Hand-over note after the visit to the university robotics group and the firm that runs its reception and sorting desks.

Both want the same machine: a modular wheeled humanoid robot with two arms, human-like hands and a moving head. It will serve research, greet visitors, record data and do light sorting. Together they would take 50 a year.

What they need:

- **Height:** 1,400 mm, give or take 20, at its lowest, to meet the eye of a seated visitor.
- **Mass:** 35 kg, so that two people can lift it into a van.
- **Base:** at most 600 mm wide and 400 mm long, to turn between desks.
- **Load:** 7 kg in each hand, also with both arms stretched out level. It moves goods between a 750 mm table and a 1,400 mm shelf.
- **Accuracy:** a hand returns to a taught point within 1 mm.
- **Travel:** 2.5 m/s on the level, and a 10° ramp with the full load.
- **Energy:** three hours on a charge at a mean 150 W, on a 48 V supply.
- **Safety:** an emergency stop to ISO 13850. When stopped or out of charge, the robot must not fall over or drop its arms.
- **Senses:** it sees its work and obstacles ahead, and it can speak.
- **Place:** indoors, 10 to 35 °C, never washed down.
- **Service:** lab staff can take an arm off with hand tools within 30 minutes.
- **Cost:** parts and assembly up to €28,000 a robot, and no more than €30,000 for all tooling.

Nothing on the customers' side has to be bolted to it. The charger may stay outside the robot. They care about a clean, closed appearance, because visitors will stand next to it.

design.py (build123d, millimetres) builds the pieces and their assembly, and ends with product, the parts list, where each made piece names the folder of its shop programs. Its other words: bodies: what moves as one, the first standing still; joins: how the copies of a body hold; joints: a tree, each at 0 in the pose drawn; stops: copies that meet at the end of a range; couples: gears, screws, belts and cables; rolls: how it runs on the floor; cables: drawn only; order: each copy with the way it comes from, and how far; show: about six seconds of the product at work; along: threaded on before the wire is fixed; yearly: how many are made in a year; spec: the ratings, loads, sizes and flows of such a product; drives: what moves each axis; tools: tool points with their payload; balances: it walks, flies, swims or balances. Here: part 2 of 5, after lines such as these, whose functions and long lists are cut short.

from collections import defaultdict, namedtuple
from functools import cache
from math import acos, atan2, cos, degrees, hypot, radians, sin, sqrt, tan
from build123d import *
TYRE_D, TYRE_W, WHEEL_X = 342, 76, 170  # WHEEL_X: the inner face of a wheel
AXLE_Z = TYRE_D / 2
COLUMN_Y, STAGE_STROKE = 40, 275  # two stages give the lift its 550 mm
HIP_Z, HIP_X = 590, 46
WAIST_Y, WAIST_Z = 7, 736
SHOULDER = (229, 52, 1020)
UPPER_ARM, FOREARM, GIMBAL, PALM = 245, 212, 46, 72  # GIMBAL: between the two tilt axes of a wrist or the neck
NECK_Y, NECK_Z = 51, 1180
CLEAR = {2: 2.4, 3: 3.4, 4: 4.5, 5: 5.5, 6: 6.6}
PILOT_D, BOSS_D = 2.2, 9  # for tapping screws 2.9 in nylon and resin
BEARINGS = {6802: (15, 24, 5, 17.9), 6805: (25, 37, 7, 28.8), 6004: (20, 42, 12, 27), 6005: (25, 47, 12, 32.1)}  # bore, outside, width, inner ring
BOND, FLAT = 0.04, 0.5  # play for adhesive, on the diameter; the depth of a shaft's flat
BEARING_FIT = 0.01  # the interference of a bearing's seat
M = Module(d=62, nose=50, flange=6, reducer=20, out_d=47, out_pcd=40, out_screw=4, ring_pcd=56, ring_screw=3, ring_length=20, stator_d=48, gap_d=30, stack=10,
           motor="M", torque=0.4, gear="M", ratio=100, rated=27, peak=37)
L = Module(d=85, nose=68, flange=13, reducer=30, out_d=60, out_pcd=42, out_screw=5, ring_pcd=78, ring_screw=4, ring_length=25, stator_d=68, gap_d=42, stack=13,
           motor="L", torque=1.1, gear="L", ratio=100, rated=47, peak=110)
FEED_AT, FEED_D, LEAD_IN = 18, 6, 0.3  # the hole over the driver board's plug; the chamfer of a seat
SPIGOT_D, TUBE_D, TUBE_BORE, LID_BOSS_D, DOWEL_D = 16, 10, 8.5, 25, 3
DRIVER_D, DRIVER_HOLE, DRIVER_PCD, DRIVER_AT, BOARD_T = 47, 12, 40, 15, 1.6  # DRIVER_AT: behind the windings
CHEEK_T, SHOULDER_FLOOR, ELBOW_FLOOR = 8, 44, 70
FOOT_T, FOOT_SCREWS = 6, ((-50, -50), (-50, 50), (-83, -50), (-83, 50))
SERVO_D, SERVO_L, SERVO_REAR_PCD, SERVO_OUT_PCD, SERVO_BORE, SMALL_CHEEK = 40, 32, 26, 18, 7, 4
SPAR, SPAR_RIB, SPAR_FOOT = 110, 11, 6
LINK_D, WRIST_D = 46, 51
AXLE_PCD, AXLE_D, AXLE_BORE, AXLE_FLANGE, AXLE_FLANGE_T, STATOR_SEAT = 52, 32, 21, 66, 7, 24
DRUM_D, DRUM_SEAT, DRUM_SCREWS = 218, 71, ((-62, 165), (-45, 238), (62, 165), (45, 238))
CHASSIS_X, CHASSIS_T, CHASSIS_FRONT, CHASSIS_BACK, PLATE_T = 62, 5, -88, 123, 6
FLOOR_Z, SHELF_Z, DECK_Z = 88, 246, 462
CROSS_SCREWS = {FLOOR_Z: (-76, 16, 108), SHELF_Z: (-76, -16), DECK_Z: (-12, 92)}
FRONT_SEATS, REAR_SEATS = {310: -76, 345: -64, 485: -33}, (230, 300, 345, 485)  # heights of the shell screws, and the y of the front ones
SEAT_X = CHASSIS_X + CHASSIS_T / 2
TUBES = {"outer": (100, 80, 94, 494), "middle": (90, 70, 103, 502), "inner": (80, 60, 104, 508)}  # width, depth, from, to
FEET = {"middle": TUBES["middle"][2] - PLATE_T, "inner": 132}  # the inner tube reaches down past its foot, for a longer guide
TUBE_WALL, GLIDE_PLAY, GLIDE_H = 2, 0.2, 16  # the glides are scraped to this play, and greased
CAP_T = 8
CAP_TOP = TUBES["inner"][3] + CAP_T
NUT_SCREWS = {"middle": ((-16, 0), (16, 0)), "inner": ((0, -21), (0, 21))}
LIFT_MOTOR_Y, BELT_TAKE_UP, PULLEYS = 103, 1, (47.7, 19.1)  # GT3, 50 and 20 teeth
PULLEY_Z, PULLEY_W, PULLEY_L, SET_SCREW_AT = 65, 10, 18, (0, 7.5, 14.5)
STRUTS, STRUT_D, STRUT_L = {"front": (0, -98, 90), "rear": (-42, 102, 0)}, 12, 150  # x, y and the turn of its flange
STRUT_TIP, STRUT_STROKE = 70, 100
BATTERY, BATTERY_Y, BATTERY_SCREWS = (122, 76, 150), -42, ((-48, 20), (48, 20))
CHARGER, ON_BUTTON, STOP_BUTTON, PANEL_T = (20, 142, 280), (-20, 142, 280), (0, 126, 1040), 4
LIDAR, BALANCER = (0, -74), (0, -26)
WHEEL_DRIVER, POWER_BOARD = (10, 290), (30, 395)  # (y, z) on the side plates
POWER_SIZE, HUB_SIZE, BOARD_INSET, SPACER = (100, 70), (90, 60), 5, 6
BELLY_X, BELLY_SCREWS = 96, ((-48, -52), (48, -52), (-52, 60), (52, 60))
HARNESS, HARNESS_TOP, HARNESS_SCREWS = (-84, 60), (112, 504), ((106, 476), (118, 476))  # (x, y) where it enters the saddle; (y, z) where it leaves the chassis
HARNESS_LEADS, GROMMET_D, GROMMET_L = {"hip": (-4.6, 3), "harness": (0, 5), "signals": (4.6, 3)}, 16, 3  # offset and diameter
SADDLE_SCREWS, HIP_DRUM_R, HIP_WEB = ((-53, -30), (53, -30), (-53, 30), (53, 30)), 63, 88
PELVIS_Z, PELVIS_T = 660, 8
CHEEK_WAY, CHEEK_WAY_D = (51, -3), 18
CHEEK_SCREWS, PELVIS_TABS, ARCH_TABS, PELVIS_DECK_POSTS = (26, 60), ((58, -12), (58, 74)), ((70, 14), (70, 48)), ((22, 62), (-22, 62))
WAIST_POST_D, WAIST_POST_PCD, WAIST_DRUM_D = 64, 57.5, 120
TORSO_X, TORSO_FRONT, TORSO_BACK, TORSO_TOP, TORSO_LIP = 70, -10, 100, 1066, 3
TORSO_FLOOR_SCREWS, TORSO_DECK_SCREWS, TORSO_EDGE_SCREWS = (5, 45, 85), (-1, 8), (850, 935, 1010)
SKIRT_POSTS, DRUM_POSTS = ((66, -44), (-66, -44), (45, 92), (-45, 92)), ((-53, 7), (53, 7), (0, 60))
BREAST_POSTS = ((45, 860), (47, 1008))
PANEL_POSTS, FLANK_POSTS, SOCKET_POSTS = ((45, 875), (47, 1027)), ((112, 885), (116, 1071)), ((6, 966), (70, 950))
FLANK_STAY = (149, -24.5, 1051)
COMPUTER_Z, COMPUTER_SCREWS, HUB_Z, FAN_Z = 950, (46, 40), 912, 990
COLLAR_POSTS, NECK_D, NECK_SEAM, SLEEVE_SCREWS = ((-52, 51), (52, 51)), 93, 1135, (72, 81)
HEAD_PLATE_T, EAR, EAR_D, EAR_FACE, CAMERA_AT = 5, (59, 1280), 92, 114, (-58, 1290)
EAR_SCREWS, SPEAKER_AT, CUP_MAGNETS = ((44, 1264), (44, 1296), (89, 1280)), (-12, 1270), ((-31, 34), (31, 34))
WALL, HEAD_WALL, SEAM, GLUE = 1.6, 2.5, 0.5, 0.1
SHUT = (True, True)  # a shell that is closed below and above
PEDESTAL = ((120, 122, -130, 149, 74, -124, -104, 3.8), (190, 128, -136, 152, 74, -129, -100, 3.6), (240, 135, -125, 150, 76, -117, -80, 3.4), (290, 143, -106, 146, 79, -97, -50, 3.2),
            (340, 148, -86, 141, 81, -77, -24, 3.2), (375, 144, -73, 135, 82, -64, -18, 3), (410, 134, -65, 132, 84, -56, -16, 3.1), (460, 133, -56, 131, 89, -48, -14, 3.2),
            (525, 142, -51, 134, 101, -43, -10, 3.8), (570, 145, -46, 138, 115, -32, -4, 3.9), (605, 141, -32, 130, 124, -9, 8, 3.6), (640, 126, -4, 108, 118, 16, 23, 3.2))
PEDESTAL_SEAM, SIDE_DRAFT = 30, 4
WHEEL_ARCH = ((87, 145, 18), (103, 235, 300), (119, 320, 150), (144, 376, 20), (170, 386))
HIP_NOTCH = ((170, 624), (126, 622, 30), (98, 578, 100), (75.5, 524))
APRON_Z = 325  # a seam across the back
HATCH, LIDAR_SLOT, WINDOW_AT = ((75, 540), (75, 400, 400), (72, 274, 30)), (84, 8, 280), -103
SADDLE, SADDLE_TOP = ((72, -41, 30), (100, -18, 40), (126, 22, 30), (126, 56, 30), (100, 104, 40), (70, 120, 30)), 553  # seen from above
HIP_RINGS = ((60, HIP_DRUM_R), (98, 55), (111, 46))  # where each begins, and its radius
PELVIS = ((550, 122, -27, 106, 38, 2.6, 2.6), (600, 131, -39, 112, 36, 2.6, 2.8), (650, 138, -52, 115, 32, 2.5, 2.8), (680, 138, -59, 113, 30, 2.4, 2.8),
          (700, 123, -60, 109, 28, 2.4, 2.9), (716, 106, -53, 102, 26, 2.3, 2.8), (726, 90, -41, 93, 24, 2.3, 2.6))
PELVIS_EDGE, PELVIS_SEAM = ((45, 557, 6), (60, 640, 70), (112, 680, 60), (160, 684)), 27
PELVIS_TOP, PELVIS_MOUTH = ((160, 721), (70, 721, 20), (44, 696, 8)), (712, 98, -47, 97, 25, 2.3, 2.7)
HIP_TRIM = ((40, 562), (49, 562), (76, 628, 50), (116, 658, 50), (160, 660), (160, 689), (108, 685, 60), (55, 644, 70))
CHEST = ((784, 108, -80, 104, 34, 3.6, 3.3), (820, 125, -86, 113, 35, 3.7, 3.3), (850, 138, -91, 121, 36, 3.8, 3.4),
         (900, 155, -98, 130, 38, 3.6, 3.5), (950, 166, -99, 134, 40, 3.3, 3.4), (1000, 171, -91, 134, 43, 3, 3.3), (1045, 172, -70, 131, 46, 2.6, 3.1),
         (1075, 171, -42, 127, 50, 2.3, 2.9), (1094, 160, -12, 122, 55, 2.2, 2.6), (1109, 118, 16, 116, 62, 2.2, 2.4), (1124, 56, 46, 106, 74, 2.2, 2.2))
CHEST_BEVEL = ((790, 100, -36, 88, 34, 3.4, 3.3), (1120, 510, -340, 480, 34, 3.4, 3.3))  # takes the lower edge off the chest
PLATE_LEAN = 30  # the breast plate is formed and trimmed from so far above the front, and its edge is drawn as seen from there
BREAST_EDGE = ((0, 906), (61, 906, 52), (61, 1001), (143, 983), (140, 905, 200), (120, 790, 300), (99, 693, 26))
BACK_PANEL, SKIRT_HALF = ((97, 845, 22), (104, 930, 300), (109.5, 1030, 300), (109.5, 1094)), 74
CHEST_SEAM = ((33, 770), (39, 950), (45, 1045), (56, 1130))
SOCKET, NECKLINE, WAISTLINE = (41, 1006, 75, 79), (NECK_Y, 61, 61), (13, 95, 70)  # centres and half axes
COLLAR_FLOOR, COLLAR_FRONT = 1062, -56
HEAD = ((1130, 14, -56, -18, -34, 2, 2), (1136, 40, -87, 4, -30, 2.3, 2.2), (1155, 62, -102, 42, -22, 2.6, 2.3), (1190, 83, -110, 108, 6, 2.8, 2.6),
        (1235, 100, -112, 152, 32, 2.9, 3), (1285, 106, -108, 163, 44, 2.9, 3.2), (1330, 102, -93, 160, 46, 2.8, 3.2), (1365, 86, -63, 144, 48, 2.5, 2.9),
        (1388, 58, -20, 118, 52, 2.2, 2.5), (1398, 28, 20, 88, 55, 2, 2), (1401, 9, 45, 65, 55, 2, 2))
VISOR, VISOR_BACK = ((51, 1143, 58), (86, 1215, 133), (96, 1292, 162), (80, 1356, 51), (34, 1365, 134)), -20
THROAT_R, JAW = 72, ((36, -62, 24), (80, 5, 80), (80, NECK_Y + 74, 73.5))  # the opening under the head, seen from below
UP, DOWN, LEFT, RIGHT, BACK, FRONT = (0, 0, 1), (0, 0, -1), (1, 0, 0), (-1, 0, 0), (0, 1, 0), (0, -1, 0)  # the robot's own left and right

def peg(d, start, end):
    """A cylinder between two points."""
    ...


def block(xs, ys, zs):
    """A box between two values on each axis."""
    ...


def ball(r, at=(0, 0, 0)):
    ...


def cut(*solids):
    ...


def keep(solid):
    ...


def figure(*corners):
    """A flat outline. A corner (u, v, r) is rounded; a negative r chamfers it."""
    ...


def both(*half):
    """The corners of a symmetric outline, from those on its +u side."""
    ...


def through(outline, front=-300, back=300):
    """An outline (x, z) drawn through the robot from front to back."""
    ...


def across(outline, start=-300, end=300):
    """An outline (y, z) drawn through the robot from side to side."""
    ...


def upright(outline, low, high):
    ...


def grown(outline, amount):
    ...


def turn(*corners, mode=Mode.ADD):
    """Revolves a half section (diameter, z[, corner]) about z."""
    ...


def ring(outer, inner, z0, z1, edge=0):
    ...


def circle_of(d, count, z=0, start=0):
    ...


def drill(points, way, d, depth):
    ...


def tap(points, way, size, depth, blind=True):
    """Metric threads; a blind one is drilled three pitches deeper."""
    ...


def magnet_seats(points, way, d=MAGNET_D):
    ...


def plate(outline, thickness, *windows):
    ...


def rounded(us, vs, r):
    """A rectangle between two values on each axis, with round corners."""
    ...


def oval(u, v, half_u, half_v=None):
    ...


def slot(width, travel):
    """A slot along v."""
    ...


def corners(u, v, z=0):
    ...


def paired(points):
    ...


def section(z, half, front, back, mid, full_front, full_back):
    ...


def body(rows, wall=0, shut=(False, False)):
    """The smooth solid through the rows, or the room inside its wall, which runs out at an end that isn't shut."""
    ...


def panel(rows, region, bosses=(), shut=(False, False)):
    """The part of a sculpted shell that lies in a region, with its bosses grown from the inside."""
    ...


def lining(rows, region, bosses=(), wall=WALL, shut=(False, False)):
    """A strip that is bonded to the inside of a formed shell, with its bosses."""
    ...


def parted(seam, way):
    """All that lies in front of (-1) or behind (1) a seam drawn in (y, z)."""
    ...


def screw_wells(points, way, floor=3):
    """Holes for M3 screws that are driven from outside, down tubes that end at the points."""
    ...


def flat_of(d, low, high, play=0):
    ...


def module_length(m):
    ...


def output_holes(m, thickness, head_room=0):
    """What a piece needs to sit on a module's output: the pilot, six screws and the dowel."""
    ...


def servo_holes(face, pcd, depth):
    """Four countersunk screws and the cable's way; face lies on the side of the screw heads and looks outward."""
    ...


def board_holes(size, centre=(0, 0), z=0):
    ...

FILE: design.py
def make_side_plate():
    """Drawn in (y, z)."""
    front = [c for z, y in FRONT_SEATS.items() for c in ((y, z - 7), (y, z + 7))]
    with BuildPart() as side:
        plate(figure((CHASSIS_BACK, FLOOR_Z - 3, 3), (CHASSIS_BACK, front[-1][1], 3), *front[::-1], (CHASSIS_FRONT, 258), (CHASSIS_FRONT, FLOOR_Z - 3, 3)), CHASSIS_T,
              rounded((-76, -10), (102, 134), 8), rounded((10, 110), (102, 134), 8), figure((72, 146, 8), (110, 146, 8), (110, 226, 8), (46, 226, 8), (46, 176, 8), (72, 176, 8)), rounded((-76, -34), (188, 226), 8), rounded((-22, 34), (210, 241), 8),
              rounded((56, 108), (240, 352), 8), figure((-68, 262, 6), (-34, 262, 6), (-34, 352, 6), (-48, 352, 6)), rounded((-20, 42), (302, 352), 8), rounded((-20, 42), (258, 278), 8),
              rounded((-6, 66), (372, 418), 8), rounded((84, 108), (366, 452), 8), rounded((-20, 70), (434, 454), 8), rounded((2, 80), (462, 482), 8), oval(0, AXLE_Z, 15))
        drill([(y, z + PLATE_T / 2, 0) for z, ys in CROSS_SCREWS.items() for y in ys], UP, CLEAR[4], CHASSIS_T)
        drill([(*p, 0) for p in HARNESS_SCREWS], UP, CLEAR[3], CHASSIS_T)
        tap([(y, AXLE_Z + z, 0) for y, z, _ in circle_of(AXLE_PCD, 6)], UP, 5, CHASSIS_T, blind=False)
        tap([*((y, z, 0) for y, z in DRUM_SCREWS), *board_holes(POWER_SIZE, POWER_BOARD), *((WHEEL_DRIVER[0] + u, WHEEL_DRIVER[1], 0) for u in (-34, 34))], UP, 3, CHASSIS_T, blind=False)
        tap([(y, z, CHASSIS_T / 2) for z, y in FRONT_SEATS.items()], LEFT, 3, 7)
        tap([(CHASSIS_BACK, z, CHASSIS_T / 2) for z in REAR_SEATS], RIGHT, 3, 7)
    return side.part


def edge_threads(half, ys, thickness=PLATE_T):
    for s in (1, -1):
        tap([(s * half, y, thickness / 2) for y in ys], (-s, 0, 0), 4, 9)


def make_harness_bracket():
    """Drawn in (y, z); it holds the fixed end of the harness loop."""
    y, z = HARNESS_TOP
    with BuildPart() as bracket:
        plate(figure((y - 11, z - 34, 3), (y + 11, z - 34, 3), (y + 11, z + 11, 10), (y - 11, z + 11, 10)), GROMMET_L, oval(y, z, GROMMET_D / 2))
        tap([(*p, 0) for p in HARNESS_SCREWS], UP, 3, GROMMET_L, blind=False)
    return bracket.part


def strut_frame(end):
    x, y, turned = STRUTS[end]
    return Pos(x, y, FLOOR_Z + PLATE_T) * Rot(0, 0, turned)


def make_floor():
    """The lift motor slides in its slots to tension the belt."""
    with BuildPart() as floor:
        plate(figure(*both((20, STRUTS["front"][1] - 11, 8), (30, -86, 8), (CHASSIS_X, -86, 2), (CHASSIS_X, CHASSIS_BACK, 2), (32, CHASSIS_BACK, 6), (26, CHASSIS_BACK + 4, 6))), PLATE_T, rounded((-38, 38), (-78, -7), 10), oval(0, COLUMN_Y, 16.1),
              *(Pos(x, LIFT_MOTOR_Y + y) * slot(d, 2 * BELT_TAKE_UP) for x, y, d in ((0, 0, 30.2), *corners(16, 16, CLEAR[4]))))
        edge_threads(CHASSIS_X, CROSS_SCREWS[FLOOR_Z])
        tap([*((x, y, 0) for x, y in BELLY_SCREWS), *((x, COLUMN_Y, 0) for x in (-22, 22))], UP, 4, PLATE_T, blind=False)
        drill([(x, BATTERY_Y + y, 0) for x, y in BATTERY_SCREWS], UP, CLEAR[4], PLATE_T)
        cut(upright(Pos(0, STRUTS["front"][1] - 10) * slot(STRUT_D + 2, 20), 0, PLATE_T))  # the front strut slides out, to let the battery pass
        drill([(*STRUTS["rear"][:2], 0)], UP, STRUT_D + 2, PLATE_T)
        drill([(strut_frame(end) * Pos(0, y, -FLOOR_Z - PLATE_T)).position for end in STRUTS for y in (-14, 14)], UP, CLEAR[3], PLATE_T)
    return floor.part


def make_shelf():
    with BuildPart() as shelf:
        plate(figure(*both((CHASSIS_X, -6, 2), (CHASSIS_X, -86, 2), (26, -92, 10))), PLATE_T, *(rounded(xs, (-68, -36), 6) for xs in ((-52, -28), (28, 52))), rounded((-18, 18), (-62, -16), 6))
        edge_threads(CHASSIS_X, CROSS_SCREWS[SHELF_Z])
        tap([*paired([(23, LIDAR[1], 0)]), *paired([(30, BALANCER[1], 0)])], UP, 3, PLATE_T, blind=False)
    return shelf.part


def tube_section(stage, grow=0):
    width, depth = TUBES[stage][:2]
    return rounded((-width / 2 - grow, width / 2 + grow), (-depth / 2 - grow, depth / 2 + grow), max(4 + grow, 1))


def make_deck():
    """Steadies the top of the outer column."""
    with BuildPart() as deck:
        plate(rounded((-CHASSIS_X, CHASSIS_X), (-20, 100), 2), PLATE_T, Pos(0, COLUMN_Y) * tube_section("outer", 0.1))
        edge_threads(CHASSIS_X, CROSS_SCREWS[DECK_Z])
    return deck.part


def make_battery():
    """A cased pack; it slides out forward, under the shelf."""
    width, depth, height = BATTERY
    with BuildPart() as pack:
        plate(rounded((-width / 2, width / 2), (-depth / 2, depth / 2), 6), height)
        drill([(*p, 0) for p in BATTERY_SCREWS], UP, 4, 8)
        cut(*(block(xs, (-18, -10), (height - 8, height)) for xs in ((32, 48), (-44, -36))))  # XT60 socket, and that of the on button
    return pack.part


def make_unit(width, depth, height, span):
    """A boxed electronic unit with two ears and a socket on its lid."""
    with BuildPart() as unit:
        plate(rounded((-span - 4, span + 4), (-5, 5), 3), 3)
        plate(rounded((-width / 2, width / 2), (-depth / 2, depth / 2), 2), height)
        cut(block((-8, 8), (-depth / 2 + 2, -depth / 2 + 8), (height - 4, height)))
        drill(paired([(span, 0, 0)]), UP, CLEAR[3], 3)
    return unit.part


def make_lidar():
    with BuildPart() as lidar:
        plate(rounded((-27, 27), (-5, 5), 3), 3)
        turn((0, 0), (38, 0), (38, 22), (35, 22), (35, 35, 2), (0, 35))
        drill(paired([(23, 0, 0)]), UP, CLEAR[3], 3)
    return lidar.part


def make_board(size):
    with BuildPart() as board:
        plate(rounded((-size[0] / 2, size[0] / 2), (-size[1] / 2, size[1] / 2), 3), BOARD_T)
        drill(board_holes(size), UP, 3.2, BOARD_T)
    return board.part


def make_strut_case():
    with BuildPart() as case:
        plate(rounded((-5, 5), (-18, 18), 4), 8)
        turn((0, 0), (22, 0), (22, STRUT_L, 2), (0, STRUT_L))
        drill([(0, 0, 0)], UP, STRUT_D + 0.1, STRUT_L - 10)
        drill([(0, y, 0) for y in (-14, 14)], UP, 3, 8)
    return case.part


def make_strut_rod():
    tip = STRUT_TIP - FLOOR_Z - PLATE_T
    with BuildPart() as rod:
        turn((0, tip), (STRUT_D, tip, 4), (STRUT_D, STRUT_L - 10), (0, STRUT_L - 10))
    return rod.part


def make_panel_part(thread, head, height, depth):
    """A button or socket for a round panel hole; its head bears on z = 0."""
    with BuildPart() as part:
        turn((0, -depth), (thread, -depth), (thread, 0), (head, 0), (head, height, height / 3), (0, height))
    return part.part


# ---------------------------------------------------------------- lift: drawn about the column's axis, at the heights of its lowest position
def make_column(stage):
    low, high = TUBES[stage][2:]
    with BuildPart() as tube:
        add(upright(tube_section(stage), low, high))
        cut(upright(tube_section(stage, -TUBE_WALL), low, high))
    return tube.part


def make_column_foot(stage):
    with BuildPart() as foot:
        plate(tube_section(stage, -TUBE_WALL - 0.1 if stage == "inner" else 0), PLATE_T, oval(0, 0, 16.1 if stage == "inner" else 7))
        if stage == "inner":
            tap([(*p, 0) for p in NUT_SCREWS[stage]], UP, 4, PLATE_T, blind=False)
        else:
            drill([(*p, 0) for p in NUT_SCREWS[stage]], UP, CLEAR[4], PLATE_T)
            drill([(*p, 0) for p in NUT_SCREWS[stage]], UP, 7.5, 4)
    return foot.part


def make_column_cap():
    with BuildPart() as cap:
        plate(rounded((-59, 59), (-57, 57), 10), CAP_T, rounded((-34, 34), (-24, 24), 8))
        tap([(HIP_X + z, y, 0) for z, y in FOOT_SCREWS], UP, 5, CAP_T, blind=False)
        tap([(*p, 0) for p in SADDLE_SCREWS], UP, 3, CAP_T, blind=False)
    return cap.part


def make_glide_collar(stage, inside):
    """Sits in the mouth of a tube and guides the next."""
    top = TUBES[stage][3]
    with BuildPart() as collar:
        add(upright(tube_section(stage), top, top + 4))
        add(upright(tube_section(stage, -TUBE_WALL - 0.05), top - GLIDE_H, top))
        cut(upright(tube_section(inside, GLIDE_PLAY), top - GLIDE_H, top + 4))
    return collar.part


def make_glide_shoe(stage, outside):
    """Bonded round the foot of a tube; its tongues are the stops of the stroke."""
    foot = min(TUBES[stage][2], FEET[stage])
    with BuildPart() as shoe:
        add(upright(tube_section(outside, -TUBE_WALL - GLIDE_PLAY), TUBES[outside][2], TUBES[outside][3] - GLIDE_H - STAGE_STROKE))
        cut(upright(tube_section(stage, 0.05), 0, 600))
        cut(*(block(xs, (-60, 60), zs) for xs in ((-60, -8), (8, 60)) for zs in ((0, foot), (foot + GLIDE_H + 4, 600))))
    return shoe.part


def make_lift_screw():
    with BuildPart() as screw:
        end = PULLEY_Z + PULLEY_W - PULLEY_L
        turn((0, end), (8, end, -0.3), (8, FLOOR_Z + PLATE_T), (12, FLOOR_Z + PLATE_T), (12, 420, -1), (0, 420))
        cut(flat_of(8, end, end + PULLEY_L))
    return screw.part


def make_lift_sleeve():
    """The hollow second screw: it stands on the first nut and is splined to the first screw."""
    with BuildPart() as sleeve:
        ring(20, 12.1, 125, 445, 0.5)
    return sleeve.part


def make_lift_nut(stage):
    seat = TUBES[stage][2] if stage == "middle" else FEET[stage] - 5
    reach = [max(abs(p[k]) for p in NUT_SCREWS[stage]) + 5 for k in (0, 1)]
    with BuildPart() as nut:
        add(upright(rounded((-reach[0], reach[0]), (-reach[1], reach[1]), 4), seat, seat + (9 if stage == "middle" else 5)))
        add(peg(24, (0, 0, seat), (0, 0, 125)) if stage == "middle" else peg(32, (0, 0, seat), (0, 0, seat + 30)))
        drill([(0, 0, seat)], UP, 12.1 if stage == "middle" else 20.1, 40)
        drill([(*p, seat) for p in NUT_SCREWS[stage]], UP, 4 if stage == "middle" else CLEAR[4], 9)
    return nut.part


def make_screw_support():
    with BuildPart() as support:
        add(upright(rounded((-27, 27), (-8, 8), 5), FLOOR_Z - 4, FLOOR_Z))
        add(peg(32, (0, 0, FLOOR_Z - 10), (0, 0, FLOOR_Z + PLATE_T)))
        drill([(0, 0, 0)], UP, 16.1, 100)
        drill(paired([(22, 0, 0)]), UP, CLEAR[4], 100)
    return support.part


def make_pulley(pitch_d):
    """The flanges of the two pulleys lie on opposite sides of the belt."""
    with BuildPart() as pulley:
        turn((8.02, 0), (pitch_d - 0.8, 0), (pitch_d - 0.8, PULLEY_W), (pitch_d + 4, PULLEY_W), (pitch_d + 4, PULLEY_W + 1), (16, PULLEY_W + 1), (16, PULLEY_L), (8.02, PULLEY_L))
        drill([(0, 0, SET_SCREW_AT[2])], BACK, 3, 8)
    return pulley.part


def make_belt():
    def loop(grow):
        with BuildSketch() as outline:
            with Locations((0, LIFT_MOTOR_Y - COLUMN_Y)):
                Circle(PULLEYS[1] / 2 + grow)
            Circle(PULLEYS[0] / 2 + grow)
            (r0, r1), run = (d / 2 + grow for d in PULLEYS), LIFT_MOTOR_Y - COLUMN_Y
            lean = (r0 - r1) / run
            Polygon(*both((r0 * sqrt(1 - lean ** 2), r0 * lean), (r1 * sqrt(1 - lean ** 2), run + r1 * lean)), align=None)
        return outline.sketch

    with BuildPart() as belt:
        plate(loop(1), 9, loop(-0.4))
    return belt.part


def make_lift_motor():
    with BuildPart() as motor:
        plate(figure(*((x, y, -2) for x, y in ((-20, -20), (20, -20), (20, 20), (-20, 20)))), 135)
        add(peg(30, (0, 0, -2.5), (0, 0, 0)))
        add(block((20, 28), (-7, 7), (100, 120)))  # socket
        drill([(0, 0, -2.5)], UP, 8.1, 30)
        drill(corners(16, 16), UP, 4, 8)
    return motor.part


# ---------------------------------------------------------------- covers of the base, drawn in place
def pedestal_outline():
    return figure(*both(*WHEEL_ARCH, *HIP_NOTCH))


def pedestal_side(way):
    return parted(((PEDESTAL_SEAM, 100), (PEDESTAL_SEAM, 700)), way)


def front_outline():
    return figure(*both(*WHEEL_ARCH, *HIP_NOTCH, *((x + SEAM, z - SEAM, r + SEAM) for x, z, r in HATCH[1:])))


def make_pedestal_front():
    with BuildPart() as shell:
        panel(PEDESTAL, through(front_outline()) & pedestal_side(-1))
    return shell.part


@cache
def make_pedestal_rail():
    """Bonded behind the edge of the hatch; its tabs are screwed to the side plate."""
    tabs = [upright(figure((58, y), (84, y), (84, -200), (79, -200), (79, y - 3), (58, y - 3)), z - 6, z + 6) for z, y in FRONT_SEATS.items()]
    with BuildPart() as rail:
        lining(PEDESTAL, block((77, 91), (-200, 0), (min(FRONT_SEATS) - 8, max(FRONT_SEATS) + 8)), tabs)
        drill([(SEAT_X, y, z) for z, y in FRONT_SEATS.items()], FRONT, CLEAR[3], 3)
    return rail.part


def make_apron_rail():
    """Bonded into the lower end of the front, which bears on the side plates by its two ribs."""
    heights = (AXLE_Z - 8, AXLE_Z + 8)
    with BuildPart() as rail:
        lining(PEDESTAL, block((-SEAT_X - 4, SEAT_X + 4), (-200, 0), (AXLE_Z - 9, AXLE_Z + 9)), [block((s * (SEAT_X - 1.5), s * (SEAT_X + 1.5)), (-200, CHASSIS_FRONT), heights) for s in (1, -1)])
    return rail.part


def pedestal_rear(region, heights, sides, pads=()):
    seats = [(s * SEAT_X, CHASSIS_BACK, z) for z in heights for s in sides]
    panel(PEDESTAL, through(pedestal_outline()) & pedestal_side(1) & region, [*(peg(BOSS_D + 1, p, (p[0], 200, p[2])) for p in seats), *pads])
    screw_wells(seats, BACK)


@cache
def make_rear_flank():
    with BuildPart() as flank:
        pad = through(oval(SEAT_X + 10, REAR_SEATS[-1] + 4, 36, 32), 80).cut(body(PEDESTAL, 2 * WALL))  # spreads a knock round the upper screw
        pedestal_rear(block((SEAM / 2, 200), (-200, 200), (APRON_Z + 0.1, 700)), REAR_SEATS[2:], (1,), [pad])
        cut(*(block((12, 48), (100, 200), (z, z + 3)) for z in range(400, 460, 10)))  # vents
    return flank.part


def make_rear_apron():
    """With the charging socket and the on button."""
    with BuildPart() as apron:
        pedestal_rear(block((-200, 200), (-200, 200), (0, APRON_Z - 0.1)), REAR_SEATS[:2], (1, -1), [peg(24, Vector(p) - (0, PANEL_T, 0), Vector(p) + (0, 60, 0)) for p in (CHARGER, ON_BUTTON)])
        drill([CHARGER, ON_BUTTON], FRONT, 12.3, PANEL_T)
        drill([CHARGER, ON_BUTTON], BACK, 19, 40)
    return apron.part


def hatch_magnets():
    return paired([(SEAT_X, FRONT_SEATS[z] - 6, z) for z in (345, 485)])


def window_outline(grow=0):
    width, height, z = LIDAR_SLOT
    return rounded((-width / 2 - grow, width / 2 + grow), (z - height / 2 - grow / 2, z + height / 2 + grow), 3.5)


def make_hatch():
    """Held by four magnets on the heads of the shell screws; the lidar looks through its slot."""
    with BuildPart() as hatch:
        panel(PEDESTAL, through(figure(*both(*HATCH)), -200, 0) & block((-99, 99), (-200, 0), (0, HIP_NOTCH[-1][1])),
              [through(window_outline(3), -200, WINDOW_AT), *(peg(BOSS_D, p, (p[0], -200, p[2])) for p in hatch_magnets())])
        magnet_seats(hatch_magnets(), FRONT)
        cut(through(window_outline()))
    return hatch.part


def make_lidar_window():
    """Cast sheet that passes infrared."""
    with BuildPart() as window:
        plate(window_outline(3), 1.5)
    return window.part


def arch_side(offset):
    """All that lies inboard of the wheel arch, moved out by an offset."""
    return through(figure((0, 100), (WHEEL_ARCH[0][0] - 8 + offset, 100), *((c[0] + offset, c[1] - offset * k / 4, *c[2:]) for k, c in enumerate(WHEEL_ARCH) if k), (200, 500), (0, 500)))


@cache
def make_arch_liner(way):
    """The dark band under the wheel arch, and the wall behind the wheel."""
    seats = [(CHASSIS_X + CHASSIS_T, y, z) for y, z in DRUM_SCREWS if y * way > 0]
    region = arch_side(13) & pedestal_side(way) & block((0, 200), (-200, 200), (WHEEL_ARCH[0][1] + 0.5, 400))
    with BuildPart() as liner:
        add(body(PEDESTAL, WALL + 0.3))
        keep(region.cut(arch_side(-4)))
        cut(body(PEDESTAL, 2 * WALL + 0.3) & arch_side(13 - WALL))
        add([peg(BOSS_D + 5, p, (150, *p[1:])) & arch_side(12) for p in seats])
        drill(seats, LEFT, CLEAR[3], 100)
        cut(peg(AXLE_D + 12, (0, 0, AXLE_Z), (200, 0, AXLE_Z)))
        drill([(DRUM_SEAT, *p[1:]) for p in seats], LEFT, BOSS_D + 1.4, 100)
    return liner.part


def make_motor_drum():
    """Hides the axle between the chassis and the wheel; its screws also hold the arch liners."""
    seats = [(DRUM_SEAT, y, z) for y, z in DRUM_SCREWS]
    face = WHEEL_X - 18
    with BuildPart() as drum:
        add(peg(DRUM_D, (BELLY_X + SEAM, 0, AXLE_Z), (WHEEL_X - 3, 0, AXLE_Z)))
        cut(peg(DRUM_D - 2 * WALL, (0, 0, AXLE_Z), (face - WALL, 0, AXLE_Z)), peg(DRUM_D - 2 * WALL, (face, 0, AXLE_Z), (200, 0, AXLE_Z)), peg(AXLE_D + 60, (0, 0, AXLE_Z), (200, 0, AXLE_Z)))
        cut(peg(DRUM_D + 2, (132, 0, AXLE_Z), (133.5, 0, AXLE_Z)).cut(peg(DRUM_D - 1.6, (0, 0, AXLE_Z), (200, 0, AXLE_Z))), arch_side(13 + SEAM))
        add([peg(BOSS_D + 1, p, (face, *p[1:])) for p in seats])
        screw_wells(seats, LEFT, 4)
    return drum.part


def make_belly_pan():
    def tub(inset):
        return across(figure((-118 + inset, 160), (-118 + inset, 52 + inset, 66 - inset), (131 - inset, 52 + inset, 32 - inset), (131 - inset, 160)), inset - BELLY_X, BELLY_X - inset)

    seats = [(x, y, FLOOR_Z) for x, y in BELLY_SCREWS]
    with BuildPart() as pan:
        add(tub(0))
        fillet(pan.edges().filter_by(lambda e: abs(e.center().X) > 90 and e.center().Z < 155), 4)
        cut(tub(WALL).cut(*(peg(12, p, (*p[:2], 0)) for p in seats)), block((-200, 200), (-200, 200), (WHEEL_ARCH[0][1] - SEAM, 200)))
        drill(seats, DOWN, CLEAR[4], 5)
        drill([(x, y, z - 5) for x, y, z in seats], DOWN, 8, 60)
        drill([(x, y, 40) for x, y, _ in STRUTS.values()], UP, STRUT_D + 1, 50)  # the struts come out here
    return pan.part


def hip_drums(wall=0):
    """The stepped rings on both ends of the hip axis."""
    return [peg(2 * (r - wall), (s * (x - 2 * wall), COLUMN_Y, HIP_Z), (s * (end - wall), COLUMN_Y, HIP_Z)) for (x, r), (end, _) in zip(HIP_RINGS, (*HIP_RINGS[1:], (140, 0))) for s in (1, -1)]


def make_saddle():
    """The dark cross piece and the two hip drums; it rises with the lift."""
    plan, span = figure(*both(*SADDLE)), (-200, 200)
    mouth = block((-74, 74), span, (540, 560)).cut(*hip_drums())
    with BuildPart() as saddle:
        add(upright(plan, CAP_TOP, PELVIS_Z) & block(span, span, (CAP_TOP, SADDLE_TOP)).fuse(*hip_drums()))
        cut(upright(grown(plan, -WALL), CAP_TOP + 2, PELVIS_Z) & block(span, span, (CAP_TOP, SADDLE_TOP - WALL)).fuse(mouth, *hip_drums(WALL)))
        cut(upright(rounded((-47, 47), (COLUMN_Y - 59, COLUMN_Y + 59), 3), 500, 530))
        drill([(x, COLUMN_Y + y, CAP_TOP) for x, y in SADDLE_SCREWS], UP, CLEAR[3], 2)
        drill([(*HARNESS, CAP_TOP)], UP, GROMMET_D, 2)
    return saddle.part


# ---------------------------------------------------------------- pelvis and waist
def make_hip_cheek(driven):
    """Drawn about the hip axis, x up."""
    top, ys = PELVIS_Z - HIP_Z, [COLUMN_Y - y for y in CHEEK_SCREWS]
    with BuildPart() as cheek:
        plate(figure((top, -28, 2), (top, 22, 2), (20, 30, 40), (-30, 30, 29), (-30, -30, 29), (20, -30, 40)), CHEEK_T, oval(*CHEEK_WAY, CHEEK_WAY_D / 2))
        output_holes(L, CHEEK_T) if driven else drill([(0, 0, 0)], UP, BEARINGS[6805][1] - BEARING_FIT, CHEEK_T)
        tap([(top, y, CHEEK_T / 2) for y in ys], RIGHT, 5, 11)
    return cheek.part


def make_pelvis_plate():
    with BuildPart() as top:
        plate(figure(*both((30, -28, 8), (65, -20, 6), (77, 8, 6), (77, 54, 6), (65, 82, 6))), PELVIS_T, oval(0, WAIST_Y, 20), rounded((-13, 13), (46, 72), 6),
              *(rounded(xs, (-12, 16), 6) for xs in ((-52, -38), (38, 52))), *(rounded(xs, (34, 52), 6) for xs in ((-56, -28), (28, 56))))
        drill([(x, WAIST_Y + y, 0) for x, y, _ in circle_of(WAIST_POST_PCD, 6)], UP, CLEAR[4], PELVIS_T)
        drill(paired([(HIP_X + CHEEK_T / 2, y, 0) for y in CHEEK_SCREWS]), UP, CLEAR[5], PELVIS_T)
        drill([(*p, 0) for p in PELVIS_DECK_POSTS], UP, CLEAR[3], PELVIS_T)
        tap(paired([(*p, 0) for p in PELVIS_TABS + ARCH_TABS]), UP, 3, PELVIS_T, blind=False)
    return top.part


def make_waist_post():
    height = WAIST_Z - PELVIS_Z - PELVIS_T
    with BuildPart() as post:
        turn((SPIGOT_D + 0.05, 0), (WAIST_POST_D, 0, -0.5), (WAIST_POST_D, height, -0.5), (51, height, -0.5), (51, CHEEK_T), (SPIGOT_D + 0.05, CHEEK_T))
        output_holes(L, CHEEK_T)
        tap(circle_of(WAIST_POST_PCD, 6, height), DOWN, 4, 10)
    return post.part


def make_pelvis_shell(way):
    x, y = PELVIS_TABS[way > 0]
    seat = PELVIS_Z + PELVIS_T
    top = PELVIS_TOP if way < 0 else PELVIS_TOP[:1]
    with BuildPart() as shell:
        region = through(figure(*both(*PELVIS_EDGE, *top))) & parted(((PELVIS_SEAM, 500), (PELVIS_SEAM, 800)), way)
        panel(PELVIS, region, [block((s * (x - 6), s * (x + 5)), (y - 6 * way, 200 * way), (seat, seat + 4)) for s in (1, -1)], SHUT)
        cut(Solid.extrude(Face(section(*PELVIS_MOUTH)), (0, 0, 20)))
        drill(paired([(x, y, seat)]), UP, CLEAR[3], 4)
    return shell.part


@cache
def make_hip_arch():
    seat = PELVIS_Z + PELVIS_T
    with BuildPart() as arch:
        add(body(PELVIS, WALL + 0.3, SHUT))
        tab = block((ARCH_TABS[0][0] - 5, 200), (ARCH_TABS[0][1] - 6, ARCH_TABS[1][1] + 6), (seat, seat + 4))
        web = block((HIP_WEB, HIP_WEB + WALL), (-200, 200), (HIP_Z + 42, seat + 4))  # shuts the gap over the drum
        keep(through(figure(*HIP_TRIM)).fuse(tab, web))
        cut(body(PELVIS, 4.5, SHUT).cut(tab, web), peg(2 * HIP_DRUM_R + 4, (0, COLUMN_Y, HIP_Z), (200, COLUMN_Y, HIP_Z)))
        cut(*(block((PELVIS_TABS[0][0] - 7, PELVIS_TABS[0][0] + 5.5), (y - 6 * way, 200 * way), (seat - 0.5, seat + 4.5)) for (_, y), way in zip(PELVIS_TABS, (-1, 1))))
        drill([(*p, seat) for p in ARCH_TABS], UP, CLEAR[3], 4)
    return arch.part


def make_pelvis_deck():
    seat, top = PELVIS_Z + PELVIS_T, PELVIS_TOP[0][1] + 2
    with BuildPart() as deck:
        add(body(PELVIS, WALL + 0.4, SHUT))
        keep(through(figure(*both((96, 692), (96, top), (62, top, 20), (40, top - 12, 20)))))
        cut(body(PELVIS, 2 * WALL + 0.4, SHUT) & through(figure(*both((99, 680), (99, top - WALL), (62.5, top - WALL, 18), (41, top - 12 - WALL, 22)))))
        add([peg(BOSS_D, (*p, seat), (*p, top - 13)) for p in PELVIS_DECK_POSTS])
        drill([(*p, seat) for p in PELVIS_DECK_POSTS], UP, PILOT_D, 12)
        drill([(0, WAIST_Y, 680)], UP, WAIST_POST_D + 3, 60)
        drill(paired([(*p, 680) for p in PELVIS_TABS] + [(HIP_X + CHEEK_T / 2, y, 680) for y in CHEEK_SCREWS]), UP, 9.5, 60)  # for the driver
    return deck.part


# ---------------------------------------------------------------- torso frame
TORSO_Z = WAIST_Z + module_length(L)
NECK_DECK = NECK_Z - SPAR - SERVO_L


def rear_holes(m, face, depth):
    """What a bracket needs to hold a module by its rear face; face looks into the bracket."""
    drill([face.origin], face.z_dir, LID_BOSS_D, depth)
    drill([face.from_local_coords((FEED_AT, 0, 0))], face.z_dir, FEED_D, depth)
    drill([face.from_local_coords(p) for p in circle_of(m.ring_pcd, 6)], face.z_dir, CLEAR[m.ring_screw], depth)


def make_torso_floor():
    with BuildPart() as floor:
        plate(rounded((-TORSO_X, TORSO_X), (-48, TORSO_BACK), 4), PLATE_T, *(rounded(xs, (50, 84), 8) for xs in ((-58, -9), (9, 58))))
        rear_holes(L, Plane((0, WAIST_Y, 0)), PLATE_T)
        drill([(*p, 0) for p in SKIRT_POSTS + DRUM_POSTS], UP, CLEAR[3], PLATE_T)
        edge_threads(TORSO_X, TORSO_FLOOR_SCREWS)
    return floor.part


def make_torso_side():
    """Drawn in (y, z)."""
    with BuildPart() as side:
        plate(rounded((TORSO_FRONT, TORSO_BACK), (TORSO_Z - TORSO_LIP, TORSO_TOP), 3), PLATE_T, figure((4, 830, 7), (80, 830, 7), (4, 925, 7)), figure((86, 846, 7), (86, 941, 7), (10, 941, 7)))
        rear_holes(L, Plane((*SHOULDER[1:], 0)), PLATE_T)
        drill([*((y, TORSO_Z + PLATE_T / 2, 0) for y in TORSO_FLOOR_SCREWS), *((y, NECK_DECK - PLATE_T / 2, 0) for y in TORSO_DECK_SCREWS)], UP, CLEAR[4], PLATE_T)
        drill([(*p, 0) for p in SOCKET_POSTS], UP, CLEAR[3], PLATE_T)
        for y, way in ((TORSO_FRONT, LEFT), (TORSO_BACK, RIGHT)):
            tap([(y, z, PLATE_T / 2) for z in TORSO_EDGE_SCREWS], way, 3, 7)
    return side.part


def make_torso_deck():
    with BuildPart() as deck:
        plate(figure(*both((TORSO_X, -8, 2), (TORSO_X, 15, 2), (62, 22, 4), (60, 58, 6), (16, 74, 8))), PLATE_T, *(rounded(xs, (4, 38), 6) for xs in ((-50, -24), (24, 50))))
        servo_holes(Plane((0, NECK_Y, 0), z_dir=DOWN), SERVO_REAR_PCD, PLATE_T)
        drill([(*p, 0) for p in COLLAR_POSTS], UP, CLEAR[3], PLATE_T)
        edge_threads(TORSO_X, TORSO_DECK_SCREWS)
    return deck.part


def make_torso_wall(rear):
    """Drawn in (x, z); its arms carry the chest shells."""
    thickness, edge = 3 if rear else 2, TORSO_X + PLATE_T + 3
    (x0, z0), (x1, z1) = FLANK_POSTS
    posts = paired([(*p, 0) for p in (PANEL_POSTS if rear else BREAST_POSTS) + FLANK_POSTS])
    with BuildPart() as wall:
        plate(figure(*both((edge, 838, 4), (edge, z0 - 16, 6), (x0 + 6, z0 - 6, 4), (x0 + 6, z0 + 6, 4), (edge, z0 + 16, 6), (edge, 1022, 8), (x1 + 6, z1 - 6, 4), (x1 + 2, z1 + 6, 4), (56, 1038, 8))), thickness,
              rounded((-32, 32), (850, 880), 8), rounded((-32, 32), (898, 928), 8), *(rounded(xs, (950, 1018), 8) for xs in ((-62, -24), (24, 62)) if rear),
              oval(0, FAN_Z, 18.5) if rear else rounded((-36, 36), (940, 1020), 8))
        drill(paired([(TORSO_X + PLATE_T / 2, z, 0) for z in TORSO_EDGE_SCREWS]), UP, CLEAR[3], thickness)
        if rear:
            tap([*posts, *board_holes(HUB_SIZE, (0, HUB_Z)), *((x, FAN_Z + z, 0) for x, z, _ in corners(16, 16)[::3])], UP, 3, thickness, blind=False)
            drill(paired([(*BREAST_POSTS[0], 0)]), UP, 9, thickness)  # for the driver
        else:
            drill([*posts, *((x, COMPUTER_Z + z, 0) for x, z, _ in corners(*COMPUTER_SCREWS))], UP, CLEAR[3], thickness)
    return wall.part


def make_computer():
    with BuildPart() as computer:
        plate(rounded((-52, 52), (-46, 46), 3), 22)
        add([block((x - 1, x + 1), (-42, 42), (22, 38)) for x in range(-48, 49, 8)])
        drill(corners(*COMPUTER_SCREWS), UP, 3, 7)
    return computer.part


def make_fan():
    with BuildPart() as fan:
        plate(rounded((-20, 20), (-20, 20), 3), 10, oval(0, 0, 18.5))
        add([peg(18, (0, 0, 0), (0, 0, 9)), block((-19, 19), (-1.5, 1.5), (0, 2)), block((-1.5, 1.5), (-19, 19), (0, 2))])
        drill(corners(16, 16), UP, CLEAR[3], 10)
    return fan.part


# ---------------------------------------------------------------- chest covers, drawn in place
def socket_room(grow=0, start=120):
    y, z, half_y, half_z = SOCKET
    return across(oval(y, z, half_y + grow, half_z + grow), start, 200)


def neckline():
    y, half_x, half_y = NECKLINE
    return upright(oval(0, y, half_x, half_y), COLLAR_FLOOR, 1200)

LEANED, BREAST_DEPTH = Rot(PLATE_LEAN, 0, 0), -490


def breast_room():
    """Where the breast plate lies, with its seam; it takes in the front of the neckline."""
    return LEANED.inverse() * through(grown(figure(*both(*BREAST_EDGE[2:])), SEAM), -700, BREAST_DEPTH)


def make_breast_plate():
    """Drawn as it lies on its tool."""
    with BuildPart() as shell:
        add(LEANED * body(CHEST, 0, SHUT))
        keep(through(figure(*both(*BREAST_EDGE)), -700, BREAST_DEPTH))
        cut(LEANED * body(CHEST, WALL, SHUT))
    return shell.part


def make_breast_rail(k):
    """Bonded into the breast plate, and screwed to the front wall from behind."""
    x, z = BREAST_POSTS[k]
    seats = paired([(x, TORSO_FRONT - 2, z)])
    with BuildPart() as rail:
        lining(CHEST, block((-x - 20, x + 20), (-200, 0), (z - 5.5, z + 14)), [peg(BOSS_D - 1, p, (p[0], -200, z)) for p in seats], shut=SHUT)
        drill(seats, FRONT, PILOT_D, 10)
    return rail.part


def chest_panel(way, region, posts, pads=()):
    seats = [(x, TORSO_FRONT - 2 if way < 0 else TORSO_BACK + 3, z) for x, z in posts]
    panel(CHEST, (parted(CHEST_SEAM, way) & region).cut(neckline(), breast_room()), [*(peg(BOSS_D + (way > 0), p, (p[0], 200 * way, p[2])) for p in seats), *pads], SHUT)
    drill(seats, FRONT, PILOT_D, 10) if way < 0 else screw_wells(seats, BACK)


def make_back_plate():
    """With the vents and the stop button."""
    with BuildPart() as shell:
        chest_panel(1, through(figure(*both(*BACK_PANEL))), paired(PANEL_POSTS), [peg(40, Vector(STOP_BUTTON) - (0, PANEL_T, 0), Vector(STOP_BUTTON) + (0, 60, 0))])
        drill([STOP_BUTTON], FRONT, 16.3, PANEL_T)
        drill([STOP_BUTTON], BACK, 34, 40)
        cut(*(block((-30, 30), (110, 200), (z, z + 3)) for z in (*range(FAN_Z - 20, FAN_Z + 20, 8), *range(858, 882, 8))))
    return shell.part


def yoke_room(grow=0):
    half = BREAST_EDGE[3][0] + grow
    return block((-half, half), (0, 200), (BACK_PANEL[-1][1] + SEAM - grow, 1200))


def make_yoke():
    """Carries the line of the breast plate over the shoulders; its two tongues are bonded under the back plate."""
    edge = BACK_PANEL[-1][1]
    with BuildPart() as tongues:
        lining(CHEST, block((-90, 90), (100, 200), (edge - 10, edge + 4)).cut(block((-60, 60), (0, 200), (0, 1200))), shut=SHUT)
    with BuildPart() as yoke:
        panel(CHEST, (parted(CHEST_SEAM, 1) & yoke_room()).cut(neckline(), breast_room()), [block(xs, (108, 200), (edge + 1, edge + 5)) for xs in ((-88, -62), (62, 88))], SHUT)
        add(tongues.part)
    return yoke.part


def skirt_middle(grow=0):
    """Under breast plate and back plate, the skirt reaches up to them."""
    return block((-SKIRT_HALF - grow, SKIRT_HALF + grow), (-200, 200), (780, 860))


@cache
def make_chest_flank(way):
    """It ends at the crease of the bevel, and is thicker where it runs narrow over the socket."""
    beside = block((SEAM / 2, 200), (-200, 200), (780, 1200)).cut(skirt_middle(SEAM), socket_room(), *([through(grown(figure(*both(*BACK_PANEL)), SEAM)), yoke_room(SEAM)] if way > 0 else []))
    with BuildPart() as shell:
        chest_panel(way, beside, FLANK_POSTS, [(socket_room(18, 112) & block((0, 200), (-200, 200), (1010 if way < 0 else 950, 1200))).cut(body(CHEST, 4.5, SHUT))])
        keep(body(CHEST_BEVEL, 0, SHUT))
        if way < 0:  # the upper boss lies behind the breast plate, on a stay
            x, z = FLANK_POSTS[1]
            seat = Vector(x, TORSO_FRONT - 2, z)
            add(peg(BOSS_D - 1, seat, seat - (0, 8, 0)).fuse(peg(4.5, seat + (1, -4.5, -1), FLANK_STAY) & body(CHEST, WALL / 2, SHUT)))
            drill([seat], FRONT, PILOT_D, 8)
    return shell.part


def make_chest_skirt():
    """The bevel under the chest."""
    seats = [(*p, TORSO_Z) for p in SKIRT_POSTS]
    with BuildPart() as skirt:
        add(body(CHEST, WALL + 0.2, SHUT) & block((-200, 200), (-200, 200), (780, 858)))
        keep(body(CHEST_BEVEL, 0, SHUT))
        cut(body(CHEST_BEVEL, WALL, SHUT).cut(*(peg(BOSS_D - 2, p, (*p[:2], 780)) for p in seats)))
        add((body(CHEST, 0, SHUT) & skirt_middle() & body(CHEST_BEVEL, 0.3, SHUT)).cut(body(CHEST, WALL + 1, SHUT)))
        cut(breast_room(), through(grown(figure(*both(*BACK_PANEL)), SEAM), 0), upright(oval(0, *WAISTLINE), 780, TORSO_Z))
        drill(seats, DOWN, PILOT_D, 9)
    return skirt.part


def make_waist_drum():
    """Drawn about the waist axis, hanging from the torso floor; its brim lines the opening of the chest."""
    low, seats, (y, half_x, half_y) = WAIST_Z - TORSO_Z, [(x, y - WAIST_Y, 0) for x, y in DRUM_POSTS], WAISTLINE
    top = TORSO_Z - TORSO_LIP - SEAM
    brim = (upright(oval(0, y, half_x - 0.8, half_y - 0.8), 780, top) & body(CHEST_BEVEL, 0.5, SHUT)).cut(upright(oval(0, y, half_x - 0.8 - WALL, half_y - 0.8 - WALL), 770, top - WALL))
    with BuildPart() as drum:
        turn((WAIST_POST_D + 24, low), (WAIST_DRUM_D, low, 1.5), (WAIST_DRUM_D, -27), (WAIST_DRUM_D - 1.2, -26.5), (WAIST_DRUM_D, -26), (WAIST_DRUM_D, 0),
             (WAIST_DRUM_D - 2 * WALL, 0), (WAIST_DRUM_D - 2 * WALL, low + WALL), (WAIST_POST_D + 24, low + WALL))
        add((Pos(0, -WAIST_Y, -TORSO_Z) * brim).cut(peg(WAIST_DRUM_D - 2, (0, 0, -30), (0, 0, 1))))
        add([peg(BOSS_D + 2, p, (*p[:2], -14)) for p in seats])
        drill(seats, DOWN, PILOT_D, 10)
    return drum.part


@cache
def make_socket_ring():
    seats = [(TORSO_X + PLATE_T, *p) for p in SOCKET_POSTS]
    with BuildPart() as socket:
        add(body(CHEST, 0.6, SHUT) & socket_room(-0.4, 136))
        cut(socket_room(-2.4, 138))
        add([peg(BOSS_D, p, (137, *p[1:])) for p in seats])
        drill([(100, *SHOULDER[1:])], LEFT, L.d + 1, 80)
        drill(seats, LEFT, PILOT_D, 10)
    return socket.part


def make_neck_collar():
    """The floor of the neckline and the lower, fixed ring of the neck; its wall stands under the edge of the shells."""
    seats, (y, half_x, half_y), r = [(*p, NECK_DECK) for p in COLLAR_POSTS], NECKLINE, NECK_D / 2
    plan = rounded((-half_x - 2.5, half_x + 2.5), (COLLAR_FRONT, y + half_y + 2.5), 56)
    with BuildPart() as collar:
        add(upright(plan, COLLAR_FLOOR, 1128) & body(CHEST, WALL + 0.4, SHUT))
        cut(upright(grown(plan, -WALL), COLLAR_FLOOR + WALL, 1130))
        with Locations((0, NECK_Y, 0)):
            add(Solid.revolve((Plane.XZ * figure((56, COLLAR_FLOOR + 1), (56, 1094), (r, 1104), (r, NECK_SEAM - SEAM), (r - WALL, NECK_SEAM - SEAM), (r - WALL, 1103.3), (56 - WALL, 1093.3),
                                                 (56 - WALL, COLLAR_FLOOR + 1))).face(), 360, Axis.Z))
        add([peg(BOSS_D, p, (*p[:2], COLLAR_FLOOR + 1)) for p in seats])
        drill([(0, NECK_Y, COLLAR_FLOOR)], UP, 62, WALL)
        drill(seats, UP, PILOT_D, 10)
    return collar.part


# ---------------------------------------------------------------- neck and head
def make_neck_sleeve():
    """Drawn on the yaw actuator's output, like the spar that it is screwed to."""
    low, high = NECK_SEAM - NECK_Z + SPAR, SPAR
    seats = [(0, -SERVO_L / 2 - SMALL_CHEEK, z) for z in SLEEVE_SCREWS]
    with BuildPart() as sleeve:
        turn((NECK_D, low), (NECK_D, high - 6, 14), (NECK_D - 14, high + 6), (NECK_D - 17, high + 4.7), (NECK_D - 2 * WALL, high - 6.5, 12), (NECK_D - 2 * WALL, low))
        add(block((-5, 5), (1 - NECK_D / 2, seats[0][1]), (SLEEVE_SCREWS[0] - 5, SLEEVE_SCREWS[1] + 5)))
        screw_wells(seats, FRONT)
    return sleeve.part


def make_head_plate():
    """Drawn in (y, z), on the back of the pitch actuator."""
    z = NECK_Z + GIMBAL
    with BuildPart() as frame:
        add(peg(36, (NECK_Y, z, 0), (NECK_Y, z, HEAD_PLATE_T)))
        plate(figure((NECK_Y - 18, z + 8, 7), (NECK_Y - 18, z), (NECK_Y + 18, z), (NECK_Y + 18, z + 8, 7), (98, 1258, 8), (98, 1304, 6), (CAMERA_AT[0], 1304, 2), (CAMERA_AT[0], 1276, 2), (-34, 1246, 14)), HEAD_PLATE_T,
              oval(*SPEAKER_AT, 16), rounded((54, 80), (1256, 1294), 8), rounded((14, 34), (1250, 1294), 8))
        servo_holes(Plane((NECK_Y, z, 0), z_dir=DOWN), SERVO_REAR_PCD, HEAD_PLATE_T)
        drill([(*p, 0) for p in EAR_SCREWS], UP, CLEAR[3], HEAD_PLATE_T)
        tap([(CAMERA_AT[0], CAMERA_AT[1] + dz, HEAD_PLATE_T / 2) for dz in (-7, 7)], LEFT, 3, 8)
    return frame.part


HEAD_PLATE_X = -SERVO_L / 2 - HEAD_PLATE_T


def make_camera():
    with BuildPart() as camera:
        plate(rounded((-48, 48), (-14, 14), 6), 14)
        add([peg(18, (x, 0, 14), (x, 0, 24)) for x in (-32, 32)])
        drill([(HEAD_PLATE_X + HEAD_PLATE_T / 2, dz, 0) for dz in (-7, 7)], UP, CLEAR[3], 14)
    return camera.part


def make_speaker():
    with BuildPart() as speaker:
        turn((0, 0), (38, 0), (38, 3), (22, 8), (22, 14), (0, 14))
    return speaker.part


EAR_TUBE_D = BOSS_D + 1


def visor_outline(play=0):
    return grown(figure(*both(*VISOR)), play) if play else figure(*both(*VISOR))


def make_head_shell():
    """Moulded in one piece; the tubes of the ears pass through its sides."""
    with BuildPart() as shell:
        add(body(HEAD))
        cut(body(HEAD, HEAD_WALL, SHUT), through(visor_outline(0.2), -200, VISOR_BACK), upright(figure(*both(*JAW)), 1100, EAR[1] - 30))
        drill([(-EAR_FACE, *p) for p in EAR_SCREWS], LEFT, EAR_TUBE_D + 0.2, 2 * EAR_FACE)
    return shell.part


def make_visor():
    """Formed from tinted, polished sheet."""
    with BuildPart() as visor:
        add(body(HEAD))
        keep(through(visor_outline(), -200, VISOR_BACK))
        cut(body(HEAD, HEAD_WALL, SHUT))
    return visor.part


def make_visor_rail(z, half, back):
    """Bonded behind brow or chin; the visor is bonded onto it."""
    with BuildPart() as rail:
        lining(HEAD, through(rounded((-half, half), (z - 6, z + 6), 3), -200, back), wall=HEAD_WALL, shut=SHUT)
    return rail.part


def make_throat():
    """The dark underside of the head: a ball about the nodding axis, bonded round the gimbal link."""
    z, top = NECK_Z + GIMBAL, NECK_Z + GIMBAL - SERVO_D / 2 - 1
    web = block((-99, 99), (NECK_Y - LINK_D / 2 - 3, 199), (top - WALL, top)).fuse(peg(LINK_D + 6, (0, NECK_Y, top - 4), (0, NECK_Y, top)))
    with BuildPart() as throat:
        add(ball(THROAT_R, (0, NECK_Y, z)))
        cut(ball(THROAT_R - WALL, (0, NECK_Y, z)).cut(web), across(figure((NECK_Y - 75, z - 37), (NECK_Y + 75, z + 13), (NECK_Y + 75, z + 99), (NECK_Y - 75, z + 99))))
        cut(upright(oval(0, NECK_Y, NECK_D / 2 + 7, NECK_D / 2 + 2), z - 99, top - 10))
        drill([(0, NECK_Y, top)], DOWN, LINK_D + BOND, 4)
    return throat.part


def make_ear(side):
    """Bonded onto the shell. The left one is screwed through the head plate into the right one."""
    seats, floor = [(-SERVO_L / 2 if side > 0 else HEAD_PLATE_X, *p) for p in EAR_SCREWS], EAR_FACE - 2
    with BuildPart() as ear:
        add(peg(EAR_D, (side * 80, *EAR), (side * EAR_FACE, *EAR)))
        fillet(ear.edges().group_by(Axis.X)[-(side > 0)], 2.5)
        cut(peg(EAR_D - 8, (side * floor, *EAR), (side * EAR_FACE, *EAR)), peg(EAR_D - 6, (0, *EAR), (side * (floor - WALL), *EAR)).cut(peg(13, (0, *EAR), (side * floor, *EAR))))
        cut(Pos(side * GLUE, 0, 0) * body(HEAD))
        add([peg(EAR_TUBE_D, p, (side * (floor - 1), *p[1:])) for p in seats])
        screw_wells(seats, LEFT) if side > 0 else drill(seats, RIGHT, PILOT_D, 10)
        drill([(side * floor, *EAR)], (-side, 0, 0), BOSS_D + 0.4, 1.5)
        magnet_seats([(side * (floor - 1.5), *EAR)], (-side, 0, 0))
    return ear.part


def make_ear_disc():
    """Held by a pair of magnets, over the screws."""
    with BuildPart() as disc:
        turn((0, -1.5), (BOSS_D, -1.5), (BOSS_D, 0), (EAR_D - 8.2, 0), (EAR_D - 8.2, 2.5, 1), (0, 2.5))
        magnet_seats([(0, 0, -1.5)], UP)
    return disc.part


def make_disc(d, thickness=2.5):
    with BuildPart() as disc:
        turn((0, 0), (d, 0), (d, thickness, 1), (0, thickness))
    return disc.part


# ---------------------------------------------------------------- arm links
SHOULDER_REACH = SHOULDER[0] - TORSO_X - PLATE_T - module_length(L)
ELBOW_REACH = UPPER_ARM - SHOULDER_FLOOR - module_length(M)
FORK_FLANGE = 7
